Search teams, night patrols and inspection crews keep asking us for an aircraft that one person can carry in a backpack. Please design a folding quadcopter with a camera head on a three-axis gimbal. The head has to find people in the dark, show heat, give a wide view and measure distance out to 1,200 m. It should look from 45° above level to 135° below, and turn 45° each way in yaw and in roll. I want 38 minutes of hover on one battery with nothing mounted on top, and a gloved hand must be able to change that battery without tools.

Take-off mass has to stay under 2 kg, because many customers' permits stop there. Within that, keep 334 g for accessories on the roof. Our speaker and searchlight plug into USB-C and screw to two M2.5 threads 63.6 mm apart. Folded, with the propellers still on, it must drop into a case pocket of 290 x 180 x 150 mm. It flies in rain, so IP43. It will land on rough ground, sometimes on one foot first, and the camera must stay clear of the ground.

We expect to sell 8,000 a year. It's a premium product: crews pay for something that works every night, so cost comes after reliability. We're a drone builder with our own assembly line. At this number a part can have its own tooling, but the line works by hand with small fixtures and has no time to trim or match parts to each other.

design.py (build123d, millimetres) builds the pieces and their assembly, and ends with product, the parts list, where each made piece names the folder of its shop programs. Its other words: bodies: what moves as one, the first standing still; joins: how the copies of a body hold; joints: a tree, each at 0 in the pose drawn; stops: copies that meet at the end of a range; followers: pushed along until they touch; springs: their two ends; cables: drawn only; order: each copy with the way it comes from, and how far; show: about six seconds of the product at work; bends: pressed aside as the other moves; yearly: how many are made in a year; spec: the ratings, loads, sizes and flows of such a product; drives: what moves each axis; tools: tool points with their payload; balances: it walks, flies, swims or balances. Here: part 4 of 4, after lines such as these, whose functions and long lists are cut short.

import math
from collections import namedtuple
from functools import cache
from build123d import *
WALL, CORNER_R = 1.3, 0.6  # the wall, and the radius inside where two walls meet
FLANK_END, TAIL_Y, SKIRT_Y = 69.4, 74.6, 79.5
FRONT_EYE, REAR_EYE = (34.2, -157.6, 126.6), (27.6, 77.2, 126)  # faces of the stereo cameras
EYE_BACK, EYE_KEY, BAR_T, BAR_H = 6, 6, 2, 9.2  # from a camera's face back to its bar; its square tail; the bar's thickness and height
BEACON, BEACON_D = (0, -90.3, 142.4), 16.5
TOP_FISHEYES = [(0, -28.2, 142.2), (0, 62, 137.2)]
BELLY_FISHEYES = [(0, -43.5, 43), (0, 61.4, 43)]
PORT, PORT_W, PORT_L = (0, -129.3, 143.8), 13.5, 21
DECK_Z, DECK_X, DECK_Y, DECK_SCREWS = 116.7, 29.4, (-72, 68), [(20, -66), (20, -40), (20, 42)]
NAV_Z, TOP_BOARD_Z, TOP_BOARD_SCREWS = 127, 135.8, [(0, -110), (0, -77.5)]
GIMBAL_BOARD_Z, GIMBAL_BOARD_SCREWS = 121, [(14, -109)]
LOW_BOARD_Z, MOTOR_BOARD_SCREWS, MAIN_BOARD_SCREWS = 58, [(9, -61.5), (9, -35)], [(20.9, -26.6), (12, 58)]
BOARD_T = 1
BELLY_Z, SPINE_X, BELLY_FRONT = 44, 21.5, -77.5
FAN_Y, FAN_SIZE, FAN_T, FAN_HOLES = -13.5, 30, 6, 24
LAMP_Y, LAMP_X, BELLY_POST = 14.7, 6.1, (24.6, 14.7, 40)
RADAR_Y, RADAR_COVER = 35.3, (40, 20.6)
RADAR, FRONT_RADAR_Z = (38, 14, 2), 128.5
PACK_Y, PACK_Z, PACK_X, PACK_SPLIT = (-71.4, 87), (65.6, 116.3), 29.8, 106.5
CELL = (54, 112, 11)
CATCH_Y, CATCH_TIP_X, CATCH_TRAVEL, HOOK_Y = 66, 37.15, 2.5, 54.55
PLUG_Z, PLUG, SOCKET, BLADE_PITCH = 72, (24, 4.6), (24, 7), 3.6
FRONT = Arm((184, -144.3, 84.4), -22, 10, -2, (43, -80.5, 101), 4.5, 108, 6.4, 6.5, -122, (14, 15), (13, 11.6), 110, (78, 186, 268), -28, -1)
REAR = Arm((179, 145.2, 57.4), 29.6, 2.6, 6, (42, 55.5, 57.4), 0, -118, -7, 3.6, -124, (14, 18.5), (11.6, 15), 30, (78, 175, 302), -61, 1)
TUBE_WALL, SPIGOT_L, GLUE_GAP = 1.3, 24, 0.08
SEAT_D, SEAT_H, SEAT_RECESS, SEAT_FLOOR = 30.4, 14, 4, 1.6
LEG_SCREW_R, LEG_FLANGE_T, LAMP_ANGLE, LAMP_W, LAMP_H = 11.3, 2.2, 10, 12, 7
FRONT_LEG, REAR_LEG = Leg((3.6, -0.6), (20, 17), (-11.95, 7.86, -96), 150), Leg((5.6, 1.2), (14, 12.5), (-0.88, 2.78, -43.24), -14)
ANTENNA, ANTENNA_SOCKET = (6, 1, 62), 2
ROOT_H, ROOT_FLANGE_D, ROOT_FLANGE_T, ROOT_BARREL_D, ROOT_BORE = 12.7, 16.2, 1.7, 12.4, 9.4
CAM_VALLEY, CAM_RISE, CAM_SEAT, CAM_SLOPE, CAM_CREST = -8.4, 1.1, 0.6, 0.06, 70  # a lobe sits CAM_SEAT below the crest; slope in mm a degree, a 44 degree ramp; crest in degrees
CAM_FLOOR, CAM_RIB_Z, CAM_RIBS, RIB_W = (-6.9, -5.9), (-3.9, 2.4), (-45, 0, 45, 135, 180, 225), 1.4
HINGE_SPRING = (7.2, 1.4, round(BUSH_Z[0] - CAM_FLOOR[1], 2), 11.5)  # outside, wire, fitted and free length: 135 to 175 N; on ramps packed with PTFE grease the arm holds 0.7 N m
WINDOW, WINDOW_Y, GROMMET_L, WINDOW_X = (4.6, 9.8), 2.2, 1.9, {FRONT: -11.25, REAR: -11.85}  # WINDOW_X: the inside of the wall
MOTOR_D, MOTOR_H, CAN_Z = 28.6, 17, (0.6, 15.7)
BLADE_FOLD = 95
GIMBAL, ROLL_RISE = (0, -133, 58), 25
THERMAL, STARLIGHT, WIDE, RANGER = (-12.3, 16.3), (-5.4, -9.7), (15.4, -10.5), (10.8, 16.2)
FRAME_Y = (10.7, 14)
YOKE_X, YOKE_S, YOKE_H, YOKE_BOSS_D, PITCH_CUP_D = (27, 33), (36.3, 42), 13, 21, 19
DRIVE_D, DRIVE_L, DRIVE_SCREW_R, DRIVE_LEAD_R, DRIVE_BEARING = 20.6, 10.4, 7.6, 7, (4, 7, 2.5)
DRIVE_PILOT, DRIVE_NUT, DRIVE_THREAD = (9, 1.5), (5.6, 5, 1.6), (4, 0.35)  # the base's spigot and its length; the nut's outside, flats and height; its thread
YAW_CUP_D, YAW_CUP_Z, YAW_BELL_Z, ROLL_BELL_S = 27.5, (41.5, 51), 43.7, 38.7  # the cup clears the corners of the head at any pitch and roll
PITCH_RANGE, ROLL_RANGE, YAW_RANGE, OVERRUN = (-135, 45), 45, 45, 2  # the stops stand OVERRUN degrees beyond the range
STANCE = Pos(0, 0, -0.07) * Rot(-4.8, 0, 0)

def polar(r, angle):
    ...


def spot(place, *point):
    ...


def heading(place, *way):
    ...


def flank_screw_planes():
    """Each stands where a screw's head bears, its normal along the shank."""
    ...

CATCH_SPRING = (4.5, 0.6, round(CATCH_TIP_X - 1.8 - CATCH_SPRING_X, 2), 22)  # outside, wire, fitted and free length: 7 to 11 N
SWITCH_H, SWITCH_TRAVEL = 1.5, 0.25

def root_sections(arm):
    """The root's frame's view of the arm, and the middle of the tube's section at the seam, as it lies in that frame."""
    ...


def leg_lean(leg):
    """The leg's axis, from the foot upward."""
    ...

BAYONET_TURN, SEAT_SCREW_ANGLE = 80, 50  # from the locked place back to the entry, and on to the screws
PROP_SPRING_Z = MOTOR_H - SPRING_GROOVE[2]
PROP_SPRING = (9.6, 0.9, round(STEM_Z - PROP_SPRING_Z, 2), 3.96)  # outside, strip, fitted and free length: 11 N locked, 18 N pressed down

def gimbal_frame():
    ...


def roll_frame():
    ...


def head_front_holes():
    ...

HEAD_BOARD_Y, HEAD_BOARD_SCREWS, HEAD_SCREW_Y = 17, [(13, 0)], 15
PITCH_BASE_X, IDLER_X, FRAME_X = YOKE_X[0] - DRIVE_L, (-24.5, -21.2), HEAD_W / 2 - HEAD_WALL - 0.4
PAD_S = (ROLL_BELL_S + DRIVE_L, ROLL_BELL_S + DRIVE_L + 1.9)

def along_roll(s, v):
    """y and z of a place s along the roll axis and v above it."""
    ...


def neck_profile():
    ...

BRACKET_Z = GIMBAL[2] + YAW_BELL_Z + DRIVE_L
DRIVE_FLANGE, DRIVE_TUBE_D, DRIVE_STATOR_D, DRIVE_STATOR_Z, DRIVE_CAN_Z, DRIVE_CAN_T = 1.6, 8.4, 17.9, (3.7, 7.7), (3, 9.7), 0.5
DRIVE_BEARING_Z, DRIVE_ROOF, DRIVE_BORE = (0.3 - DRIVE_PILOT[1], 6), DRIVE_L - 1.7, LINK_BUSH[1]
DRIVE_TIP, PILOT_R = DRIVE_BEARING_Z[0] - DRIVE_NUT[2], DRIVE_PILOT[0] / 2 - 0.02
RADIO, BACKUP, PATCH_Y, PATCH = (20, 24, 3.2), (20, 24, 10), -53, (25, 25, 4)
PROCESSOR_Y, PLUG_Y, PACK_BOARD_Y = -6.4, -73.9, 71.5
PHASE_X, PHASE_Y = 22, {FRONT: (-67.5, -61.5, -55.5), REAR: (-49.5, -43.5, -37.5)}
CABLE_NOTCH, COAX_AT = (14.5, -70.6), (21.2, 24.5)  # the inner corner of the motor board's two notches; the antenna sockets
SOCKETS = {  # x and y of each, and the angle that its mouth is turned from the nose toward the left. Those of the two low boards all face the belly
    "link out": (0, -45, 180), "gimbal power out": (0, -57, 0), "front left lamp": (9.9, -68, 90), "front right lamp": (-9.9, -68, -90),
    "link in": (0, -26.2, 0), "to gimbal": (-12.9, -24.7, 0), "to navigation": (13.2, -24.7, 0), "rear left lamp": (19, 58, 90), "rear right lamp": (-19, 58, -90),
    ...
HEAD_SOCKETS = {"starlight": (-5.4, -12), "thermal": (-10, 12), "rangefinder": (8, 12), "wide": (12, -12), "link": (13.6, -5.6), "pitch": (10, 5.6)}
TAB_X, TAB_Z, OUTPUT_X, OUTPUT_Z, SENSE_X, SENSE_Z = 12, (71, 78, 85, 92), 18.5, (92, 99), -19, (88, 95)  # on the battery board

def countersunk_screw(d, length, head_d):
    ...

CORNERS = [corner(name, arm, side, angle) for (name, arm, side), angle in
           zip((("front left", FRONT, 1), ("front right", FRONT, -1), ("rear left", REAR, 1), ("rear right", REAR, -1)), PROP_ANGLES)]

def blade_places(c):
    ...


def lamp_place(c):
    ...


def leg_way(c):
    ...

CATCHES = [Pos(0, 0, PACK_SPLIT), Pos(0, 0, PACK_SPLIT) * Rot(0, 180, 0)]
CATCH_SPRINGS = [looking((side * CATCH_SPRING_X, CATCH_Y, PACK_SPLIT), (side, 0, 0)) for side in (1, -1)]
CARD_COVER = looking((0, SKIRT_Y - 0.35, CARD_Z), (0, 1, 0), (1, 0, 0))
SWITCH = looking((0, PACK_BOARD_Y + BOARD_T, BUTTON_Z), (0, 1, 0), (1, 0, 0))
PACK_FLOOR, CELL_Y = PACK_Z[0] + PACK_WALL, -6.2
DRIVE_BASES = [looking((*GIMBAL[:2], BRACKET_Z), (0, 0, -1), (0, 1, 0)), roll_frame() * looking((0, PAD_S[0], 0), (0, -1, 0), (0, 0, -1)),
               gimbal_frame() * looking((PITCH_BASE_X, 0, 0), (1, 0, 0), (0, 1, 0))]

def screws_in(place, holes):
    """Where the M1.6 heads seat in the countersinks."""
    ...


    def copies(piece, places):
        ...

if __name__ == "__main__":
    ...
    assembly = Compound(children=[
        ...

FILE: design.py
        *copies(countersunk_screw(1.6, 4, 3), screws_in(gimbal_frame(), head_front_holes())),  # Frame screw
    ])
    assembly.location = STANCE


GREY, DARK, BLACK, METAL = "#9da2a6 plastic", "#66686b plastic", "#1d1d1f plastic", "#8b8b88 paint"
YEARLY = 8000


def made(material, finish, *names, **more):
    return {name: {"folder": name.lower().replace(" ", "_"), "material": material, "finish": finish, **more} for name in names}


def fine_thread(male, z0, z1):
    return [{"male": male, "d": DRIVE_THREAD[0], "pitch": DRIVE_THREAD[1], "from": [0, 0, round(z0, 2)], "to": [0, 0, round(z1, 2)]}]


def bought(what, finish, grams, material=None, **more):
    return {"bought": what, "finish": finish, "grams": grams, **({"material": material} if material else {}), **more}


def standard(what, *names, finish="blackened steel"):
    return {name: {"bought": what, "finish": finish} for name in names}


def countersunk(d, pitch, length):
    return bought(f"countersunk screw ISO 7046 M{d}x{length}", "blackened steel", round(0.009 * d * d * length, 2), "steel",
                  threads=[{"male": True, "d": d, "pitch": pitch, "from": [0, 0, -0.45 * d], "to": [0, 0, -length]}])


def handed(*names):
    return [f"{name} {side}" for name in names for side in ("left", "right")]


ROTOR_MOTOR = "frameless outrunner motor 2312, 12 slots, 14 poles, 750 rpm/V, 16 A"
GIMBAL_MOTOR = "frameless gimbal motor 1804, 12 slots, 14 poles, 12 V, 0.9 A"
PIECES = {
    **made("PC-ABS", GREY, "Top shell", "Nose bezel", "Tail bezel", *handed("Rear hinge cover", "Front hinge cap", "Front leg", "Rear leg")),
    **made("PC-ABS V0", GREY, "Battery tray", "Battery lid"),
    **made("PC-ABS", "#808487 plastic", "Battery catch", "Power button"),
    **made("PA6-GF30", GREY, "Middle body", *handed("Front arm", "Rear arm", "Front root", "Rear root")),
    **made("PC-ABS", BLACK, "Deck", "Fisheye bezel", "Channel cover"),
    **made("PC-ABS", DARK, "Fan grille", "Radar cover", "Gimbal base"),
    **made("PC-ABS", "#8b8b88 plastic", "Pitch cap"),
    **made("ABS", "chrome", "Lamp reflector"),
    **made("PC", "clear", "Beacon lens", "Lamp window"),
    **made("PC", "#e4e6e6 plastic", "Lamp lens"),
    **made("PA6-GF30", BLACK, "Prop seat CCW", "Prop seat CW", "Prop hub CCW", "Prop hub CW", "Hub plate"),
    **made("PA6-GF30", "#3b3b3d plastic", "Blade CCW", "Blade CW"),
    **made("silicone", "#a3a6a8 rubber", "Port cover", "Card cover"),
    **made("rubber EPDM", "#c4c5c3 rubber", "Foot pad"),
    **made("silicone", "black rubber", "Damper", "Hinge grommet"),
    **made("magnesium AZ91D", "#5f6062 paint", "Belly"),
    **made("aluminium A380", METAL, "Head front", "Head rear", "Yoke", "Yaw arm", "Gimbal bracket"),
    **made("aluminium A380", "aluminium", "Optical frame", "Heat sink", "Front camera bar", "Rear camera bar"),
    **made("aluminium 6061-T6", "#d2592f anodised aluminium", "Lens ring", "Motor cap"),
    **made("aluminium 6061-T6", "#202022 anodised aluminium", "Starlight ring", "Drive base"),
    **made("aluminium 7075-T6", "#202022 anodised aluminium", "Drive bell", threads=fine_thread(True, DRIVE_TIP, DRIVE_BEARING_Z[0] + 0.2)),
    **made("stainless steel 303", "stainless steel", "Drive nut", threads=fine_thread(False, 0, DRIVE_NUT[2])),
    **made("aluminium 6061-T6", "aluminium", "Motor base", "Bearing spacer"),
    **made("stainless steel 303", "stainless steel", "Motor shaft", "Idler pin", "Hinge bush"),
    **made("stainless steel 420", "stainless steel", "Hinge post", "Front cam", "Rear cam"),
    **made("stainless steel 304", "stainless steel", "Catch spring"),
    **made("spring steel", "blackened steel", "Hinge spring"),
    **made("FR4", "#14351f plastic", "Motor board", "Main board", "Navigation board", "Top board", "Gimbal board", "Head board", "Battery board",
           "Landing lamp board", "Arm lamp board", "Beacon board", "Hall board"),
    "Motor stator": bought(ROTOR_MOTOR, "#56704f paint", 14, "steel"),
    "Motor winding": bought(ROTOR_MOTOR, "copper", 11, "copper"),

    "Motor rotor": bought(ROTOR_MOTOR, "#1c1c1d paint", 15, "steel"),
    "Drive stator": bought(GIMBAL_MOTOR, "#56704f paint", 3, "steel"),
    "Drive winding": bought(GIMBAL_MOTOR, "copper", 2, "copper"),
    "Drive rotor": bought(GIMBAL_MOTOR, "#1c1c1d paint", 2.7, "steel"),
    **standard("BEARING 684", "Motor bearing outer", "Motor bearing inner", finish="steel"),
    "Drive bearing outer": bought("ball bearing MR74 ZZ, 4 x 7 x 2.5", "steel", 0.25, "steel"),
    "Drive bearing inner": bought("ball bearing MR74 ZZ, 4 x 7 x 2.5", "steel", 0.1, "steel"),
    "Stereo camera": bought("USB camera module, global shutter with trigger, 60 x 80 degrees, 3.3 V 0.3 W", "#2c3032 plastic", 1.5),
    "Fisheye camera": bought("USB fisheye camera module, 180 degrees, 3.3 V 0.3 W", "#202224 plastic", 1.5),
    "Radar": bought("radar module 60 GHz, 38 x 14 x 2, 5 V 0.5 W", "#2a4a35 plastic", 2),
    "Starlight camera": bought("USB starlight camera module 2.3 MP, 52 degrees, 5 V 1.5 W", BLACK, 42),
    "Thermal camera": bought("USB uncooled thermal camera module 640 x 512 with 9.1 mm germanium lens, 5 V 1 W", "#33382a plastic", 21),
    "Wide camera": bought("USB camera module 50 MP, 85 degrees, 3.3 V 1 W", "#202224 plastic", 5),
    "Rangefinder": bought("laser rangefinder module 905 nm, 1200 m, 3.3 V 1 W", BLACK, 14),
    "Rangefinder window": bought("coated filter glass 24 x 14 x 1", "#eceff1 plastic", 0.8, "glass"),
    "Starlight window": bought("coated window glass 21 x 1", "#3f4d50 plastic", 0.9, "glass"),
    "Fan": bought("axial fan 30 x 30 x 6, 5 V 0.8 W", BLACK, 6),
    "Processor": bought("processor with memory and boot flash in one package, ball grid 15 x 15, 0.8 V 6 W", BLACK, 1),
    "Radio module": bought("shielded radio module 0.9 to 5.8 GHz, 20 x 24 x 3.2, 5 V 2.5 W", "nickel", 7),
    "Backup capacitor": bought("supercapacitor module 5.5 V 5 F, 20 x 24 x 10", "#26407a plastic", 7),
    "Card socket": bought("microSD socket", "stainless steel", 0.5),
    "Thermal pad": bought("thermal pad 15 x 15 x 1", "#8aa0c0 rubber", 0.7, "silicone"),
    "Bridge pad": bought("thermal pad 3.2 x 35 x 1.5", "#8aa0c0 rubber", 0.5, "silicone"),
    "Vent mesh": bought("water-repellent woven mesh, 0.3 openings, die-cut with an adhesive edge", BLACK, 0.2, flexible=True),
    "Breather patch": bought("adhesive ePTFE vent patch 12 x 0.2", "#e8e8e8 plastic", 0.02),
    "Battery pad": bought("adhesive silicone sponge pad 28 x 10 x 7", "black rubber", 0.6, "foam"),
    "Satellite antenna": bought("ceramic patch antenna 25 x 25 x 4", "#e3d9a8 plastic", 10),
    "Inertial unit": bought("inertial module with barometer in a weighted case, 3.3 V 0.1 W", "aluminium", 9),
    "Inertial pad": bought("adhesive damping foam pad 16 x 16 x 1.5", "black rubber", 0.1, "foam"),
    "Leg antenna": bought("strip dipole antenna 0.9 to 5.8 GHz, 62 x 6", BLACK, 0.8),
    "Accessory socket": bought("USB-C receptacle, upright", "stainless steel", 0.6),
    "Battery plug": bought("blade battery plug, 6 ways, 60 A", BLACK, 5),
    "Battery socket": bought("blade battery socket, 6 ways, 60 A", BLACK, 3),
    "Power switch": bought("tact switch 5.2 x 5.2 x 1.5", "stainless steel", 0.1),
    "Switch plunger": bought("tact switch 5.2 x 5.2 x 1.5", "brass", 0.01),
    "Cell pad": bought("adhesive foam pad 50 x 42 x 2", "black rubber", 0.5, "foam"),
    "Link grommet": bought("silicone sleeve 2.1 x 2.6, cut 12.4 long", "black rubber", 0.03, "silicone"),
    "Lead grommet": bought("silicone tube 1 x 2.5, cut 3.2 long", "black rubber", 0.02, "silicone"),
    "Keeper screw": bought("wafer-head screw M2x4, head 8", "blackened steel", 0.4, "steel", threads=[{"male": True, "d": 2, "pitch": 0.4, "from": [0, 0, -0.4], "to": [0, 0, -4]}]),
    "Friction washer": bought("silicone foam washer 3.7 x 6.5 x 0.7, 65 kPa at 25% squeeze", "black rubber", 0.01, "foam"),
    "Prop spring": bought("crest-to-crest wave spring for a 10 bore and a 7 shaft, free length 3.96, 8.8 N/mm", "stainless steel", 0.1, "stainless steel"),
    "Cell": bought("lithium polymer pouch cell 3.72 V 8.07 Ah, 11 x 54 x 112, with thermistor, and heating foil with thermal cut-out", "aluminium", 112),
    "Blade rivet": bought("shouldered steel rivet 2.5, shoulder 3.5 x 4.2, as set", "steel", 0.5, "steel", set=True),
    "Seat screw": countersunk(2, 0.4, 6), "Drive screw": countersunk(1.6, 0.35, 4), "Frame screw": countersunk(1.6, 0.35, 4),
    **standard("TAPPING 2x8", "Belly screw", "Deck screw"),
    **standard("TAPPING 2x6", "Nose screw"),
    **standard("TAPPING 2x5", "Board screw"),
    **standard("TAPPING 1.7x8", "Flank screw"),
    **standard("TAPPING 1.7x6", "Leg screw", "Bar screw"),
    **standard("TAPPING 1.7x5", "Top board screw", "Gimbal board screw"),
    # Machine screws come with a locking patch on the thread
    **standard("ISO7045 M2x8", "Fan screw"),
    **standard("ISO7045 M2x5", "Gimbal base screw", "Wing screw", "Front hinge screw"),
    **standard("ISO7045 M2x4", "Sink screw", "Rear hinge screw"),
    **standard("ISO7045 M1.6x3", "Head board screw"),
    **standard("ISO4762 M2x20", "Head screw"),
    **standard("ISO4762 M2.5x5", "Motor screw"),
    **standard("INSERT M2.5x4", "Accessory insert", finish="blackened steel"),
    **standard("INSERT M2x3", "Lug insert", finish="brass"),
    **standard("ISO2338 3x6", "Stop pin", finish="steel"),
    **standard("DIN6799 3.2", "Hinge clip", "Shaft clip"),
}


def placed(point):
    return [round(v, 3) for v in spot(STANCE, *point)]


def aimed(way, place=Pos()):
    return [round(v, 5) for v in heading(STANCE * place, *way).normalized()]


def cable(d, finish, *stops, bend=0):
    """A cable along (body, point) corners, each rounded as widely as its neighbours allow."""
    points = [Vector(*point) for _, point in stops]
    legs = [b - a for a, b in zip(points, points[1:])]
    need = [0, *(math.tan(math.radians(a.get_angle(b)) / 2) + 1e-3 for a, b in zip(legs, legs[1:])), 0]
    through = [[stops[0][0], placed(points[0]), aimed(legs[0])]]
    for k in range(1, len(points) - 1):
        radius = min(bend or 5 * d + 2, *(0.98 * legs[j].length / (need[j] + need[j + 1]) for j in (k - 1, k)))
        for leg, sign in ((legs[k - 1], -1), (legs[k], 1)):
            at = placed(points[k] + leg.normalized() * sign * radius * need[k])
            if math.dist(at, through[-1][1]) > 0.4:
                through.append([stops[k][0], at, aimed(leg)])
    if math.dist(placed(points[-1]), through[-1][1]) <= 0.4:
        through.pop()
    return {"d": d, "finish": finish, "through": [*through, [stops[-1][0], placed(points[-1]), aimed(legs[-1])]]}


def on(body, *points, place=Pos()):
    return [(body, spot(place, *point)) for point in points]


WRAP_R, MOUTH_Z = ROOT_BARREL_D / 2 + 1.1, 1.5
UNDER_Z = LOW_BOARD_Z - MOUTH_Z


def into(name, z, run=8):
    """The last straight of a lead, into its socket."""
    x, y, turn = SOCKETS[name]
    return [(x + u, y + v, z) for u, v in (polar(run, turn - 90), polar(1, turn - 90))]


def harness(c, d, finish, start, level, across, rest):
    """From the arm's tip through tube, root and hinge into the body; level and across: its place in the bundle."""
    arm, body, inner = c.arm, c.name + " arm", math.copysign(1, c.arm.fold)
    _, middle = root_sections(arm)
    side = lambda points: [(x, c.side * y, z) for x, y, z in points]
    tight = max(min(level, 1.7), -1.7) * (0.5 if across else 1)
    neck_z = middle.Z - (0.6 if arm is FRONT else 0.1)
    stops = on(body, *side([*start, (-30, arm.offset + across, -arm.depth + tight), (arm.seam + 2, arm.offset + across, -arm.depth - 0.3 + tight)]), place=c.seat)
    stops += on(body, *side([(17, middle.Y + across + inner * 0.6 * (arm is FRONT), neck_z + tight), (4.6, inner * WRAP_R, level)]), place=c.root)
    stops += on("frame", *side([(-2.2 if arm is FRONT else -3, inner * (WRAP_R + 1.6 + 0.6 * (arm is REAR)), level), (-8.4, inner * WINDOW_Y, level)]), place=c.hinge)
    return cable(d, finish, *stops, *on("frame", *((c.side * x, y, z) for x, y, z in rest)))


def arm_cables(c):
    arm, (_, y0, z0) = c.arm, c.arm.hinge
    cables, pad_z = [], LOW_BOARD_Z - 0.85
    for k, y in enumerate(PHASE_Y[arm]):
        level = 1.7 * (k - 1)
        start = [(*polar(8.6, arm.lobes + (60 if arm is FRONT else 180) + 13 * (k - 1) * math.copysign(1, arm.fold)), -1.2), (-13.5, arm.offset + (0.5 + 1.7 * (1 - k)) * math.copysign(1, arm.fold), -2.9 if arm is FRONT else -2.4)]
        if arm is FRONT:
            x, low = PHASE_X + (0, -1.6, 1.6)[k], pad_z - 1.65 * k
            rest = [(x, y0 + 2.2, z0 + level), (x, -75.7, 84), (x, -75.7, low), *[(PHASE_X, y - 5, low)] * bool(k)]
        else:
            low = pad_z - 1.6 * (2 - k)
            rest = [(24.8, y0 - 2.2, z0 + level), (24.8, 45, z0 + level), (24.4, 34, low), (24.2, -12, low), (23, -20, low), (23, y + 7, low)]
        cables.append(harness(c, 1.6, "black rubber", start, level, 0, [*rest, (PHASE_X, y, pad_z)]))
    lamp = [(*polar(11.8, LAMP_ANGLE), -SEAT_H + LAMP_H / 2), (*polar(4, LAMP_ANGLE), -SEAT_H + LAMP_H / 2), (-4, arm.offset * 0.8, -10.2), (-11, arm.offset - 2, -8.6)]
    rest = [(19, y0 + 2.2, z0 - 3.4), (19, -75.7, 84), (19, -75.7, UNDER_Z), (13.6, -69.6, UNDER_Z), into("front left lamp", UNDER_Z)[1]] if arm is FRONT else \
        [(28, y0 - 2, z0 - 3.4), *into("rear left lamp", UNDER_Z, 4)]
    cables.append(harness(c, 1, "black rubber", lamp, -3.4, -1.9, rest))
    if arm is FRONT:
        top = Vector(*FRONT_LEG.foot) + leg_lean(FRONT_LEG) * (ANTENNA[2] + 1.4)
        feed = [tuple(top), tuple(top + leg_lean(FRONT_LEG) * 23.2), (-7, arm.offset + 0.4, -9.8), (-15, arm.offset + 2, -8)]
        way = [(17.8, y0 + 2.2, z0 + 3.6), (17.8, -75.7, 84), (17.8, -75.7, 53), (14.8, -71, 53), (14.8, -38, 53), (18, -27, 48.8), (18, 12, 48.8), (*COAX_AT, LOW_BOARD_Z - 1.3)]
        cables.append(harness(c, 1, "grey rubber", feed, 3.4, 1.9, way))
    return cables


def on_head_board(name, height=0.0):
    x, z = HEAD_SOCKETS[name]
    return x, HEAD_BOARD_Y - height, z


def gimbal_cables():
    """The link and the roll drive's lead pass the yaw shaft side by side; the link goes on through the other two shafts."""
    gimbal, roll, x, s = gimbal_frame(), roll_frame(), sum(YOKE_X) / 2, YOKE_S[0] + 1.8
    over, plugs, far = neck_profile()[1], GIMBAL_BOARD_Z - MOUTH_Z, -0.5
    plug = lambda name: (SOCKETS[name][0], SOCKETS[name][1] - 2.4, plugs)
    down = lambda a, name: on("frame", plug(name), (a, GIMBAL[1], plugs), (a, GIMBAL[1], BRACKET_Z - 2))
    neck = lambda a: on("yaw", (a, far, YAW_BELL_Z - 0.7), (a, 11, YAW_BELL_Z - 0.7), (a, 14, over[0][1] - 0.8), *((a, y - 0.1, z - 0.9) for y, z in over[1:3]),
                        (a, *along_roll(PAD_S[1] + 0.9, 15.4)), place=gimbal)
    link = [*down(-0.5, "head"), *neck(-0.5), *on("yaw", (far, PAD_S[1] + 3.2, 0), (far, PAD_S[0] - 2, 0), place=roll),
            *on("roll", (far, s, 0), (x - 5, s + 0.4, 0), (x, s - 4.6, 0), (x, 12, 0), (x, far, 0), place=roll), *on("head", (PITCH_BASE_X + 2, far, 0), (11.2, far, 0), (13.4, 8, -5), on_head_board("link", 2.4), place=gimbal)]
    roll_lead = [*down(0.5, "roll"), *neck(0.5), *on("yaw", (0, PAD_S[1] + 2.2, DRIVE_LEAD_R), (0, PAD_S[0] - DRIVE_FLANGE, DRIVE_LEAD_R), place=roll)]
    yaw_lead = on("frame", plug("yaw"), (-8, GIMBAL[1] - DRIVE_LEAD_R, plugs + 1.4), (0, GIMBAL[1] - DRIVE_LEAD_R, plugs + 1.4), (0, GIMBAL[1] - DRIVE_LEAD_R, BRACKET_Z - DRIVE_FLANGE))
    pitch_lead = on("head", (PITCH_BASE_X + DRIVE_FLANGE, -DRIVE_LEAD_R, 0), (10.6, -DRIVE_LEAD_R, 0), (10, 6, 4), on_head_board("pitch", 2.4), place=gimbal)
    modules = [(back, on_head_board(name, 2.4)) for name, back in (("starlight", (STARLIGHT[0], 11.3, STARLIGHT[1])), ("thermal", (-10, 9.3, 13)), ("rangefinder", (8, 11.3, 14)),
                                                                   ("wide", (WIDE[0] - 3.6, -FRAME_Y[1], WIDE[1])))]
    return [*(cable(1, "black rubber", *lead, bend=3.1) for lead in (link, roll_lead, yaw_lead, pitch_lead)),
            *(cable(0.8, "#b9772e plastic", *on("head", *ends, place=gimbal)) for ends in modules)]


def body_cables():
    nose, nav, top, low = GIMBAL_BOARD_Z + BOARD_T + MOUTH_Z, NAV_Z + BOARD_T + MOUTH_Z, TOP_BOARD_Z - MOUTH_Z, UNDER_Z
    out_of = lambda *socket: into(*socket)[::-1]
    forward = lambda side: [(side * 14.8, -45, 55), (side * 14.8, -74.6, 55), (side * 15.2, -74.6, 66)]
    front_back, rear_back, (_, fisheye_y, fisheye_z) = FRONT_EYE[1] + EYE_BACK + BAR_T, REAR_EYE[1] - EYE_BACK - BAR_T, BELLY_FISHEYES[0]
    ribbons = [
        [*out_of("to gimbal", low), *forward(-1), (-15.2, -74.6, 104), (-11, -78, nose), into("gimbal in", nose)[1]],
        [*out_of("to navigation", low), *forward(1), (15.2, -74.6, 104), (10, -74.6, NAV_Z - MOUTH_Z), into("navigation in", NAV_Z - MOUTH_Z)[1]],
        [*out_of("to top", nose, 11), (8, -79.6, 130), (0, -90, 130), *into("top in", top, 6)],
        [(0, FRONT_EYE[1] + EYE_BACK, FRONT_RADAR_Z + 5), (0, -143, FRONT_RADAR_Z + 5), (0, -141, 127), *into("front radar", nose)],
        [(0, TOP_FISHEYES[0][1] + 4.5, 137), (0, -20, 137), (0, -20, 131.6), *into("upper front fisheye", nav, 5)],
        [(0, TOP_FISHEYES[1][1] - 4.5, 132), (5, 30, 131), *into("upper rear fisheye", nav)],
        [(-5, 10, 135), (-5, 10, 131), *into("upper radar", nav)],
        [(-9, TAIL_Y - 2, 132.6), (-9, 62, 132.6), (-10, 40, 129), (-10.5, -14, nav + 1.6), *into("rear radar", nav, 6)],
        [(5, RADAR_Y - 5, BELLY_Z + WALL + RADAR[2]), (5, RADAR_Y - 5, 51), *into("lower radar", low)],
        [(4.5, BELLY_FISHEYES[1][1], 48.6), (8.4, BELLY_FISHEYES[1][1], 48.6), *into("lower rear fisheye", low, 10)],
        [(0, fisheye_y + 4.5, fisheye_z + 5), (0, -33, fisheye_z + 4), (16.5, -32, 46.6), (16.5, 25, 46.6), *into("lower front fisheye", low, 11.4)]]
    for side, hand in ((1, "left"), (-1, "right")):
        ribbons += [[(side * FRONT_EYE[0], front_back, FRONT_EYE[2]), (side * 30, -145, FRONT_EYE[2]), *into(f"front {hand} eye", nose, 11)],
                    [(side * REAR_EYE[0], rear_back, REAR_EYE[2]), (side * 24, 62, REAR_EYE[2]), (side * 13, 45, 127), *into(f"rear {hand} eye", nav, 11)]]
    leads = [[*out_of("link out", low, 5), (0, -35.6, low - 1.6), *into("link in", low, 5)],
             [*out_of("gimbal power out", low, 5), (-4, -68, 53.6), (-16.5, -74, 53.6), (-16.5, -74, 104), (0, -77, nose), into("gimbal power in", nose)[1]],
             [(0, LAMP_Y + 1, BELLY_Z + 5), (0, 26, BELLY_Z + 5), *into("landing lamps", low, 12)],
             [(-12.6, FAN_Y + FAN_SIZE / 2, 48), (-16.4, 7, 48), (-16.4, 25, 48), *into("fan", low, 11)]]
    fine = [[(0, PATCH_Y + 8, DECK_Z + 6), *into("inertial unit", NAV_Z - MOUTH_Z, 4)],
            [*out_of("beacon", top, 10), (-11, BEACON[1], 139.6), (0, BEACON[1], 139.6), BEACON]]
    wall, front, back = CELL[0] / 2 + 0.3, PACK_Y[0] + 4, CELL_Y + CELL[1] / 2
    straps = [[(SOCKET[0] / 2, front + 0.55 * (1 - k), PLUG_Z), (wall + 0.55 * k, front + 0.55 * (1 - k), 84), (wall + 0.55 * k, back + 4, 88), (OUTPUT_X, 62 + 0.55 * k, z), (OUTPUT_X, PACK_BOARD_Y, z)]
              for k, z in enumerate(OUTPUT_Z)]
    tabs = [[(side * TAB_X, back, PACK_FLOOR + CELL[2] * (k + 0.5)), (side * TAB_X, 62, z), (side * TAB_X, PACK_BOARD_Y, z)] for k, z in enumerate(TAB_Z) for side in (1, -1)]
    sense = [[(-SOCKET[0] / 2, front, PLUG_Z), (-wall - 0.3, front, 84), (-wall - 0.3, back + 4, 88), (SENSE_X, 62, SENSE_Z[0]), (SENSE_X, PACK_BOARD_Y, SENSE_Z[0])],
             [(SENSE_X, back, SENSE_Z[1]), (SENSE_X, PACK_BOARD_Y, SENSE_Z[1])]]
    return [*(cable(0.8, "black rubber", *on("battery", *way)) for way in sense), *(cable(0.5, "#b9772e plastic", *on("frame", *way), bend=3) for way in ribbons),
            *(cable(1.2, "red rubber", *on("frame", *way), bend=4) for way in leads), *(cable(0.8, "black rubber", *on("frame", *way), bend=2.5) for way in fine),
            *(cable(0.5, colour, *on("battery", *way), bend=3) for way, colour in zip(straps, ("red rubber", "black rubber"))), *(cable(2, "nickel", *on("battery", *way)) for way in tabs)]


def numbered(name, *numbers):
    return [f"{name}-{n}" for n in numbers]


def put(names, way=None, travel=20, place=Pos(), **more):
    return {"put": [names] if isinstance(names, str) else names, **({"from": aimed(way, place), "travel": travel} if way else {}), **more}


def group(name, *steps):
    return {"group": name, "steps": list(steps)}


def hinge(name, on_body, moves, place, axis=(0, 0, 1), **more):
    return {"name": name, "type": "hinge", "on": on_body, "moves": moves, "at": placed(place.position), "axis": aimed(axis, place), **more}


def slide(name, on_body, moves, place, axis, **more):
    return {**hinge(name, on_body, moves, place, axis, **more), "type": "slide"}


def spring(copy, size, place, lower, upper):
    return {"copy": copy, "from": [lower, placed(place.position)], "to": [upper, placed(spot(place, 0, 0, size[2]))]}


TOP, UNDER, AHEAD, BEHIND, LEFT, RIGHT = (0, 0, 1), (0, 0, -1), (0, -1, 0), (0, 1, 0), (1, 0, 0), (-1, 0, 0)
BODIES, JOINS, JOINTS, STOPS, FOLLOWERS, SPRINGS, DRIVES = {"frame": []}, [], [], [], [], [], []
ARM_STEPS, HINGE_STEPS, PROP_STEPS = [], [], []
PEAK_THRUST = 11.3  # N of one rotor at its drive's peak torque


def stowed(c):
    """Rotor and blades turned so that the blades lie along the arm."""
    turn = (90 - c.rotor + 90) % 180 - 90
    first = 1 if math.sin(math.radians(c.rotor + turn)) > 0 else -1
    return {f"{c.name} blade 1": first * 90, f"{c.name} blade 2": -first * 90, f"{c.name} rotor": round(turn, 1)}


for n, c in enumerate(CORNERS, 1):
    end, hand = c.name.title().split()[0], c.name.split()[1]
    way, k, pair = ("CCW" if c.spin > 0 else "CW"), 1 + (n > 2), 2 - n % 2
    tube, root, leg, hub, seat = f"{end} arm {hand}-1", f"{end} root {hand}-1", f"{end} leg {hand}-1", f"Prop hub {way}-{k}", f"Prop seat {way}-{k}"
    one = lambda name: f"{name}-{n}"
    two = lambda name: numbered(name, 2 * n - 1, 2 * n)
    blades, cam, antenna = numbered(f"Blade {way}", 2 * k - 1, 2 * k), f"{end} cam-{pair}", [one("Leg antenna")] * (c.arm is FRONT)
    leg_screw_names, motor_screw_names = (numbered(name, 3 * n - 2, 3 * n - 1, 3 * n) for name in ("Leg screw", "Motor screw"))
    outer, inner = two("Motor bearing outer"), two("Motor bearing inner")
    arm_body, rotor_body, cam_body = f"{c.name} arm", f"{c.name} rotor", f"{c.name} cam"

    BODIES[arm_body] = [tube, root, leg, *antenna, *leg_screw_names, *motor_screw_names, *outer,
                        *map(one, ("Foot pad", "Lamp lens", "Arm lamp board", "Hinge spring", "Hinge bush", "Motor base", "Motor stator", "Motor winding", "Bearing spacer"))]
    BODIES[cam_body] = [cam]
    BODIES[rotor_body] = [hub, seat, *inner, *two("Seat screw"), *two("Blade rivet"), *two("Friction washer"), *map(one, ("Motor rotor", "Motor cap", "Motor shaft", "Shaft clip", "Prop spring", "Hub plate"))]
    JOINS += [[root, tube, "glue"],  # with toughened epoxy, on plasma-treated faces
              [one("Hinge bush"), root, "press"], [one("Foot pad"), leg, "glue"], [one("Arm lamp board"), one("Lamp lens"), "glue"], [one("Lamp lens"), tube, "glue"], *([name, leg, "glue"] for name in antenna),
              [one("Motor stator"), one("Motor base"), "glue"], *([name, one("Motor base"), "press"] for name in outer), [inner[1], one("Motor shaft"), "press"],
              [one("Motor shaft"), one("Motor cap"), "press"], [one("Motor rotor"), one("Motor cap"), "glue"], [one("Hinge grommet"), "Middle body-1", "snap"],
              [hub, seat, "snap"],  # a bayonet, which the propeller spring latches and the drive's torque tightens
              *([name, part, "stake"] for name in two("Blade rivet") for part in (hub, one("Hub plate")))]

    fold = c.side * c.arm.fold
    after = {**stowed(c), **({**stowed(CORNERS[n + 1]), f"{CORNERS[n + 1].name} fold": c.side * REAR.fold} if c.arm is FRONT else {})}
    JOINTS += [hinge(f"{c.name} fold", "frame", arm_body, c.hinge, range=sorted((0, fold)), after=after, holds_by=[cam, one("Hinge post")], lifted=True),
               slide(f"{c.name} detent", arm_body, cam_body, c.hinge, TOP, range=[-0.1, CAM_SEAT + 0.1]),
               hinge(f"{c.name} rotor", arm_body, rotor_body, c.seat * Pos(0, 0, MOTOR_H / 2))]
    STOPS += [{"joint": f"{c.name} fold", "at": at, "between": [root, "Middle body-1"]} for at in (0, fold)]
    FOLLOWERS += [{"joint": f"{c.name} detent", "between": [cam, one("Hinge post")], "toward": -1}]
    SPRINGS += [spring(one("Hinge spring"), HINGE_SPRING, c.hinge * Pos(0, 0, CAM_FLOOR[1]), cam_body, arm_body), spring(one("Prop spring"), PROP_SPRING, c.seat * Pos(0, 0, PROP_SPRING_Z), rotor_body, rotor_body)]
    DRIVES += [{"joint": f"{c.name} rotor", "by": [one("Motor stator"), one("Motor rotor")], "rated": 0.1, "peak": 0.2, "speed": 48000, "brake": False}]
    for j, (blade, washer, place) in enumerate(zip(blades, two("Friction washer"), blade_places(c)), 1):
        name = f"{c.name} blade {j}"
        BODIES[name] = [blade]
        JOINTS += [hinge(name, rotor_body, name, place, range=[-BLADE_FOLD, BLADE_FOLD], holds_by=[washer, blade])]
        STOPS += [{"joint": name, "at": at, "between": [blade, hub]} for at in (-BLADE_FOLD, BLADE_FOLD)]

    ARM_STEPS += [
        group(f"bell {n}", put(one("Motor cap")), put(one("Motor shaft"), TOP, 30, c.seat), put(one("Motor rotor"), UNDER, 25, c.seat)),
        group(f"motor {n}", put(one("Motor base")), put([one("Motor stator"), one("Motor winding")], TOP, 18, c.seat), put([outer[1], inner[1]], UNDER, 20, c.seat),
              put(f"@bell {n}", TOP, 25, c.seat),  # a sleeve in the base's open bore backs the upper bearing's inner ring while the shaft is pressed in
              put(one("Bearing spacer"), UNDER, 16, c.seat), put([outer[0], inner[0]], UNDER, 8, c.seat), put(one("Shaft clip"), RIGHT, 16, c.seat),
              put(one("Prop spring"), TOP, 12, c.seat), put(seat, TOP, 12, c.seat), put(two("Seat screw"), TOP, 10, c.seat)),
        group(f"lamp {n}", put(one("Lamp lens")), put(one("Arm lamp board"), UNDER, 6, lamp_place(c))),
        group(f"leg {n}", put(leg), put(one("Foot pad"), UNDER, 6, c.seat), *(put(name, leg_way(c), 90, c.seat) for name in antenna)),
        group(f"arm {n}", put(tube), put(root, RIGHT, SPIGOT_L + 6, c.seat), put(f"@motor {n}", TOP, 14, c.seat), put(motor_screw_names, UNDER, 16, c.seat),
              put(f"@lamp {n}", UNDER, 10, c.seat), put(f"@leg {n}", UNDER, 10, c.seat), put(leg_screw_names, UNDER, 8, c.seat)),
        group(f"cartridge {n}", put(one("Hinge post")), put(cam, TOP, 20, c.hinge), put(one("Hinge spring"), TOP, 18, c.hinge), put(one("Hinge bush"), TOP, 8, c.hinge),
              put(one("Hinge clip"), RIGHT, 10, c.hinge))]
    HINGE_STEPS += [put(two("Lug insert"), UNDER, 6, c.hinge), put(one("Hinge grommet"), LEFT, 8, c.hinge), put(f"@arm {n}", LEFT, 30, c.root), put(f"@cartridge {n}", UNDER, 22, c.hinge),
                    put(f"Front hinge cap {hand}-1", UNDER, 8, c.hinge) if c.arm is FRONT else put(f"Rear hinge cover {hand}-1", LEFT, 20, c.hinge),
                    put(numbered(f"{end} hinge screw", 2 * pair - 1, 2 * pair), UNDER, 8, c.hinge)]
    PROP_STEPS += [group(f"propeller {n}", put(hub), put(blades, TOP, 8, c.seat), put(two("Friction washer"), TOP, 4, c.seat), put(one("Hub plate"), TOP, 8, c.seat), put(two("Blade rivet"), TOP, 10, c.seat)),
                   put(f"@propeller {n}", TOP, 10, c.seat, turn={"at": placed(c.seat.position), "axis": aimed(TOP, c.seat), "angle": c.spin * BAYONET_TURN})]

GIMBAL_STEPS, CARRIERS = [], ("frame", "yaw", "head", "yaw", "roll", "roll")
BODIES.update(
    yaw=["Yaw arm-1", *numbered("Drive screw", *range(4, 10))],
    roll=["Yoke-1", "Idler pin-1", "Stop pin-1", "Drive bearing inner-7", *numbered("Channel cover", 1, 2), *numbered("Pitch cap", 1, 2), *numbered("Drive screw", *range(10, 16))],
    head=["Head front-1", "Head rear-1", "Optical frame-1", "Starlight camera-1", "Thermal camera-1", "Wide camera-1", "Rangefinder-1", "Rangefinder window-1", "Starlight ring-1",
          "Starlight window-1", "Head board-1", "Drive bearing outer-7", *numbered("Head board screw", 1, 2), *numbered("Head screw", 1, 2, 3, 4), *numbered("Frame screw", 1, 2, 3, 4),
          *numbered("Drive screw", 16, 17, 18)])
for n, (axis, place) in enumerate(zip(("yaw", "roll", "pitch"), DRIVE_BASES), 1):
    base, hall, stator, winding, ring, bell = (f"{name}-{n}" for name in ("Drive base", "Hall board", "Drive stator", "Drive winding", "Drive rotor", "Drive bell"))
    outer, inner = (numbered(f"Drive bearing {ring_name}", 2 * n - 1, 2 * n) for ring_name in ("outer", "inner"))
    liner, grommet, nut = f"Link grommet-{n}", f"Lead grommet-{n}", f"Drive nut-{n}"
    BODIES[CARRIERS[n - 1]] += [base, hall, stator, winding, *outer, grommet]
    BODIES[CARRIERS[n + 2]] += [ring, bell, *inner, nut, liner]
    JOINS += [[hall, base, "glue"], [stator, base, "glue"], [ring, bell, "glue"], [grommet, base, "glue"], [liner, bell, "glue"],
              *([name, base, "glue"] for name in outer), *([name, bell, "glue"] for name in (*inner, nut))]  # the rings' retaining compound cures under the nut's preload, and locks the nut
    DRIVES += [{"joint": axis, "by": [stator, ring], "rated": 0.01, "peak": 0.025, "speed": 200, "brake": False}]  # about 2 W and 11 W in the winding
    GIMBAL_STEPS += [group(f"{axis} bell", put(bell), put(ring, UNDER, 12, place), put(liner, TOP, 14, place)),
                     group(f"{axis} drive", put(base), put(hall, TOP, 8, place), put([stator, winding], TOP, 8, place), put([outer[1], inner[1]], TOP, 5, place),
                           put([outer[0], inner[0]], UNDER, 5, place), put(f"@{axis} bell", TOP, 13, place), put([nut, grommet], UNDER, 5, place))]
# Turned by hand, yaw ends at the bracket's dog, pitch at the stop pin, and roll on the yaw arm, so no lead is wound up.
JOINTS += [hinge("yaw", "frame", "yaw", gimbal_frame() * Pos(0, 0, YAW_BELL_Z + 5), range=[-YAW_RANGE, YAW_RANGE]),
           hinge("roll", "yaw", "roll", roll_frame() * Pos(0, ROLL_BELL_S + 5, 0), BEHIND, range=[-ROLL_RANGE, ROLL_RANGE]),
           hinge("pitch", "roll", "head", gimbal_frame(), RIGHT, range=list(PITCH_RANGE))]

BODIES["battery"] = ["Battery tray-1", "Battery lid-1", "Battery socket-1", "Battery board-1", "Power switch-1", "Cell pad-1", *numbered("Cell", 1, 2, 3, 4), *numbered("Catch spring", 1, 2)]
for n, (hand, way) in enumerate((("left", RIGHT), ("right", LEFT)), 1):
    name, catch = f"{hand} catch", f"Battery catch-{n}"
    BODIES[name] = [catch]
    JOINTS += [slide(name, "battery", name, CATCHES[0] * Pos(-way[0] * PACK_X, CATCH_Y, 0), way, range=[0, CATCH_TRAVEL])]
    STOPS += [{"joint": name, "at": 0, "between": [catch, "Battery tray-1"]}, {"joint": name, "at": CATCH_TRAVEL, "between": [catch, "Battery lid-1"]}]
    SPRINGS += [spring(f"Catch spring-{n}", CATCH_SPRING, CATCH_SPRINGS[n - 1], "battery", name)]
JOINTS += [slide("battery", "frame", "battery", Pos(0, 0, PACK_Z[0]), BEHIND, range=[0, 150], comes_out=True, after={"left catch": CATCH_TRAVEL, "right catch": CATCH_TRAVEL},
                 holds_by=["Battery catch-1", "Middle body-1"])]
STOPS += [{"joint": "battery", "at": 0, "between": ["Battery tray-1", "Middle body-1"]}]

BODIES.update({"power button": ["Power button-1"], "power switch": ["Switch plunger-1"], "port cover": ["Port cover-1"], "card cover": ["Card cover-1"]})
JOINTS += [slide("power button", "battery", "power button", SWITCH * Pos(0, 0, SWITCH_H + 5), UNDER, range=[0, SWITCH_TRAVEL], holds_by="hand"),
           slide("power switch", "battery", "power switch", SWITCH * Pos(0, 0, 1), UNDER, range=[0, SWITCH_TRAVEL]),
           slide("port cover", "frame", "port cover", Pos(*PORT), TOP, range=[0, 30], loose=True),
           slide("card cover", "frame", "card cover", CARD_COVER, TOP, range=[0, 30], loose=True)]
STOPS += [{"joint": "power button", "at": 0, "between": ["Power button-1", "Battery tray-1"]}, {"joint": "power switch", "at": SWITCH_TRAVEL, "between": ["Switch plunger-1", "Power switch-1"]}]
FOLLOWERS += [{"joint": "power switch", "between": ["Switch plunger-1", "Power button-1"], "toward": -1}]

MAIN_PARTS = ["Processor-1", "Radio module-1", "Backup capacitor-1", "Card socket-1"]
GLUED = {
    "Middle body-1": ["Rear hinge cover left-1", "Rear hinge cover right-1", "Breather patch-1", "Battery pad-1"],
    "Nose bezel-1": numbered("Lens ring", 1, 2), "Front camera bar-1": [*numbered("Stereo camera", 1, 2), "Radar-1"],
    "Tail bezel-1": [*numbered("Lens ring", 3, 4), "Radar-2"], "Rear camera bar-1": numbered("Stereo camera", 3, 4),
    "Top shell-1": ["Nose bezel-1", "Tail bezel-1", "Beacon lens-1", "Beacon board-1", "Radar-3", *numbered("Fisheye bezel", 1, 2), *numbered("Fisheye camera", 1, 2)],
    "Belly-1": ["Fan grille-1", "Radar cover-1", "Lamp reflector-1", "Radar-4", "Vent mesh-1", *numbered("Bridge pad", 1, 2), *numbered("Fisheye bezel", 3, 4), *numbered("Fisheye camera", 3, 4)],
    "Lamp reflector-1": ["Landing lamp board-1", "Lamp window-1"], "Inertial pad-1": ["Deck-1", "Inertial unit-1"], "Processor-1": ["Thermal pad-1"],
    "Battery tray-1": ["Cell-1", "Battery socket-1", "Battery board-1"], "Cell-2": ["Cell-1", "Cell-3", "Cell pad-1"], "Cell-3": ["Cell-4"],
    "Optical frame-1": ["Starlight camera-1", "Thermal camera-1", "Wide camera-1", "Rangefinder-1"],
    "Head front-1": ["Rangefinder window-1", "Starlight ring-1"], "Starlight ring-1": ["Starlight window-1"], "Yoke-1": [*numbered("Channel cover", 1, 2), *numbered("Pitch cap", 1, 2)]}

JOINS += [[piece, base, "glue"] for base, pieces in GLUED.items() for piece in pieces]
JOINS += [[f"Stereo camera-{n}", f"Lens ring-{n}", "glue"] for n in (1, 2, 3, 4)]  # a soft bead, which only seals
JOINS += [*([name, "Top shell-1", "press"] for name in numbered("Accessory insert", 1, 2)),  # all inserts are knurled and set hot
          *([name, "Middle body-1", "press"] for name in numbered("Lug insert", *range(1, 11))),
          ["Battery lid-1", "Battery tray-1", "weld"],  # by ultrasound, on a bead that isn't drawn
          *([name, "Main board-1", "solder"] for name in MAIN_PARTS), ["Battery plug-1", "Motor board-1", "solder"], ["Satellite antenna-1", "Navigation board-1", "solder"],
          ["Accessory socket-1", "Top board-1", "solder"], ["Power switch-1", "Battery board-1", "solder"],
          ["Idler pin-1", "Yoke-1", "press"], ["Stop pin-1", "Yoke-1", "press"], ["Drive bearing inner-7", "Idler pin-1", "glue"], ["Drive bearing outer-7", "Optical frame-1", "glue"],
          *([f"Damper-{n}", "Gimbal bracket-1", "snap"] for n in (1, 2, 3, 4)), *([f"Damper-{n}", "Middle body-1", "snap"] for n in (1, 2)), *([f"Damper-{n}", "Gimbal base-1", "press"] for n in (3, 4))]

ORDER = [
    *ARM_STEPS, *GIMBAL_STEPS,
    group("optics", put("Optical frame-1"), put(["Drive bearing outer-7", "Drive bearing inner-7"], RIGHT, 6), put("@pitch drive", LEFT, 12), put(numbered("Drive screw", 16, 17, 18), RIGHT, 8),
          put(["Starlight camera-1", "Thermal camera-1", "Rangefinder-1"], BEHIND, 40), put("Wide camera-1", AHEAD, 10)),
    group("head back", put("Head rear-1"), put("Head board-1", AHEAD, 25), put(numbered("Head board screw", 1, 2), AHEAD, 25)),
    group("head", put("Head front-1"), put(["Rangefinder window-1", "Starlight ring-1"], AHEAD, 8), put("Starlight window-1", AHEAD, 6), put("@optics", BEHIND, 30),
          put(numbered("Frame screw", 1, 2), LEFT, 8), put(numbered("Frame screw", 3, 4), RIGHT, 8), put("@head back", BEHIND, 20), put(numbered("Head screw", 1, 2, 3, 4), BEHIND, 28)),
    group("yoke", put("Yoke-1"), put("@roll drive", BEHIND, 10, roll_frame()), put(numbered("Drive screw", 13, 14, 15), AHEAD, 10, roll_frame()), put("@head", AHEAD, 50, roll_frame()),
          put(numbered("Drive screw", 10, 11, 12), LEFT, 10), put(["Idler pin-1", "Stop pin-1"], RIGHT, 14), put(numbered("Channel cover", 1, 2), TOP, 4, roll_frame()), put("Pitch cap-1", LEFT, 5), put("Pitch cap-2", RIGHT, 5)),
    group("gimbal", put("Yaw arm-1"), put("@yaw drive", TOP, 12), put(numbered("Drive screw", 4, 5, 6), UNDER, 10), put("@yoke", AHEAD, 4, roll_frame()),
          put(numbered("Drive screw", 7, 8, 9), BEHIND, 8, roll_frame()), put("Gimbal bracket-1", TOP, 70), put(numbered("Drive screw", 1, 2, 3), TOP, 8),
          put(numbered("Damper", 1, 2), TOP, 6), put(numbered("Damper", 3, 4), UNDER, 6)),
    group("motor board", put("Motor board-1"), put("Battery plug-1", TOP, 6)),
    group("main board", put("Main board-1"), put(MAIN_PARTS, UNDER, 6), put("Thermal pad-1", UNDER, 6), put("Heat sink-1", UNDER, 8), put(numbered("Sink screw", 1, 2, 3, 4), TOP, 8)),
    group("belly", put("Belly-1"), put(["Vent mesh-1", *numbered("Bridge pad", 1, 2)], TOP, 16), put(["Fan grille-1", "Radar cover-1", *numbered("Fisheye bezel", 3, 4)], UNDER, 8), put(["Lamp reflector-1", "Radar-4", "Fan-1", *numbered("Fisheye camera", 3, 4)], TOP, 16),
          put("Landing lamp board-1", TOP, 12), put("Lamp window-1", UNDER, 4), put(numbered("Fan screw", 1, 2), TOP, 12)),
    group("front pair", put("Front camera bar-1"), put([*numbered("Stereo camera", 1, 2), "Radar-1"], AHEAD, 6)),
    group("rear pair", put("Rear camera bar-1"), put(numbered("Stereo camera", 3, 4), BEHIND, 6)),
    group("nose", put("Nose bezel-1"), put("@front pair", BEHIND, 14), put(numbered("Bar screw", 1, 2), BEHIND, 10), put(numbered("Lens ring", 1, 2), AHEAD, 6)),
    group("tail", put("Tail bezel-1"), put("Radar-2", AHEAD, 6), put("@rear pair", AHEAD, 12), put(numbered("Bar screw", 3, 4), AHEAD, 10), put(numbered("Lens ring", 3, 4), BEHIND, 6)),
    group("top board", put("Top board-1"), put("Accessory socket-1", TOP, 6)),
    group("deck", put("Deck-1"), put("Inertial pad-1", TOP, 12), put("Inertial unit-1", TOP, 12), put("Navigation board-1", TOP, 6), put("Satellite antenna-1", TOP, 6)),
    group("top", put("Top shell-1"), put("Beacon board-1", TOP, 6), put(["Beacon lens-1", "Port cover-1", *numbered("Fisheye bezel", 1, 2), *numbered("Accessory insert", 1, 2)], TOP, 10),
          put(["Radar-3", *numbered("Fisheye camera", 1, 2)], UNDER, 25), put("@top board", UNDER, 25), put(numbered("Top board screw", 1, 2), UNDER, 20),
          put("@deck", UNDER, 20), put(numbered("Deck screw", *range(1, 7)), UNDER, 18), put("@nose", UNDER, 18), put("@tail", BEHIND, 12)),
    group("battery board", put("Battery board-1"), put(["Power switch-1", "Switch plunger-1"], BEHIND, 5)),
    group("battery", put("Battery tray-1"), put("Battery socket-1", AHEAD, 12), put("Power button-1", AHEAD, 12), put("@battery board", TOP, 45),
          *(put(f"Cell-{n}", TOP, 45) for n in (1, 2, 3, 4)), put("Cell pad-1", TOP, 45), put(numbered("Battery catch", 1, 2), TOP, 12), put("Catch spring-1", RIGHT, 21), put("Catch spring-2", LEFT, 21), put("Battery lid-1", TOP, 16)),
    group("aircraft", put("Middle body-1"), put([*numbered("Lug insert", 9, 10), "Breather patch-1"], UNDER, 20), put("Battery pad-1", BEHIND, 150), *HINGE_STEPS,
          put("@motor board", UNDER, 35), put("@main board", UNDER, 20), put(numbered("Board screw", *range(1, 9)), UNDER, 18),
          put("@belly", UNDER, 16), put([*numbered("Belly screw", *range(1, 9)), *numbered("Wing screw", 1, 2)], UNDER, 16),
          put("@gimbal", UNDER, 90), put("Gimbal base-1", UNDER, 10), put(numbered("Gimbal base screw", 1, 2), UNDER, 8),
          put(numbered("Keeper screw", 1, 2), TOP, 14), put("Gimbal board-1", TOP, 16), put(numbered("Gimbal board screw", 1, 2), TOP, 10),
          put("@top", TOP, 30), put(numbered("Nose screw", 1, 2, 3, 4), UNDER, 14), *(put(f"Flank screw-{n}", UNDER, 16, plane.location) for n, plane in enumerate(flank_screw_planes(), 1)),
          put("Card cover-1", BEHIND, 6)),
    put("@battery"), put("@aircraft", AHEAD, 160, aside={f"Battery catch-{n}": [CATCH_TRAVEL * v for v in way] for n, way in ((1, RIGHT), (2, LEFT))}), *PROP_STEPS]


def rotors(turns):
    return {f"{c.name} rotor": c.spin * 360 * turns for c in CORNERS}


product = {
    "name": "Folding quadcopter with gimbal camera",
    "yearly": YEARLY,
    "pieces": PIECES,
    "bodies": BODIES,
    "joins": JOINS,
    "joints": JOINTS,
    "stops": STOPS,
    "followers": FOLLOWERS,
    "springs": SPRINGS,
    "bends": [["Battery pad-1", "Battery tray-1"]],
    "drives": DRIVES,
    "tools": [{"on": "Top shell-1", "at": placed(PORT), "payload_kg": 0.334}],
    "balances": True,
    # Rails. Pack: 4 cells, 14.9 V, 13 A in hover and 53 A for seconds, through the battery board's shunts, switches and two 40 A fuses side by side, and the blade plug to the motor board.
    # Its two leads are insulated copper straps, 0.3 x 16, laid face to face along one wall: their fields cancel at the compass, and the cells have 4 mm to swell. Its data lines pass an isolator.
    # Motor board: four bridges, each with a shunt, its amplifier and a thermistor, on three 18 AWG FEP phase wires to a rotor (16 A peak); the front arm lamps.
    # It feeds the main board (1.2 A) through a 2 A fuse and the twelve-core link, and the gimbal board (2.8 A peak) through a 3.5 A fuse and a 24 AWG lead of its own.
    # Main board: converters for 0.8 V (8 A), 5 V and 3.3 V (2 A each), and the store that holds 3.3 V for a battery change; fan, landing lamps, rear arm lamps, lower fisheyes and lower radar on their leads; leg antennas on coax.
    # Gimbal board: 5 V and 3.3 V converters, yaw and roll bridges, front stereo pair, front radar, top board (beacon, accessory port).
    # Head board (1 A peak), on an eight-core link through the three shafts: pitch bridge, gyro, cameras, rangefinder. Each drive's lead has seven cores: phases, supply and Hall signals.
    # These leads are threaded with their contacts crimped on, and then get their plugs' housings.
    # Navigation board, on a ribbon (5 V, 0.6 A): satellite receiver, compass, inertial unit on a bus of its own, upper fisheyes, rear stereo pair, upper and rear radar.
    # Pictures: each camera sends compressed video on a USB port of its own, through hubs on the head, gimbal and navigation boards to the processor, which drives card and radio.
    # Ribbons of unlike supply have unlike sockets: 6 ways for 3.3 V cameras, 8 for 5 V ones, 5 for radars and rangefinder, 7 for the gimbal's data link.
    # There is no brake and no wired stop: the power button opens the pack's switches, which cuts every drive.
    "cables": [*(lead for c in CORNERS for lead in arm_cables(c)), *gimbal_cables(), *body_cables()],
    "order": ORDER,
    "show": [{"move": {**rotors(1), "pitch": -20}, "seconds": 1},
             {"move": {**rotors(4), "yaw": 40, "pitch": -45, "roll": 15}, "seconds": 1.5, "steady": True},
             {"move": {**rotors(7), "yaw": -40, "pitch": -90, "roll": -25}, "seconds": 1.5, "steady": True},
             {"move": {**rotors(10), "yaw": 0, "pitch": 30, "roll": 25}, "seconds": 1.5, "steady": True},
             {"move": {**rotors(11), "pitch": 0, "roll": 0}, "seconds": 1}],
    "spec": {"grams": 1650, "volts": 14.88, "watts": 190, "ip": 43, "run_hours": 0.63,
             "loads": [{"on": f"Motor cap-{n}", "newtons": PEAK_THRUST, "way": aimed(TOP, c.seat)} for n, c in enumerate(CORNERS, 1) if c.side > 0]},
}
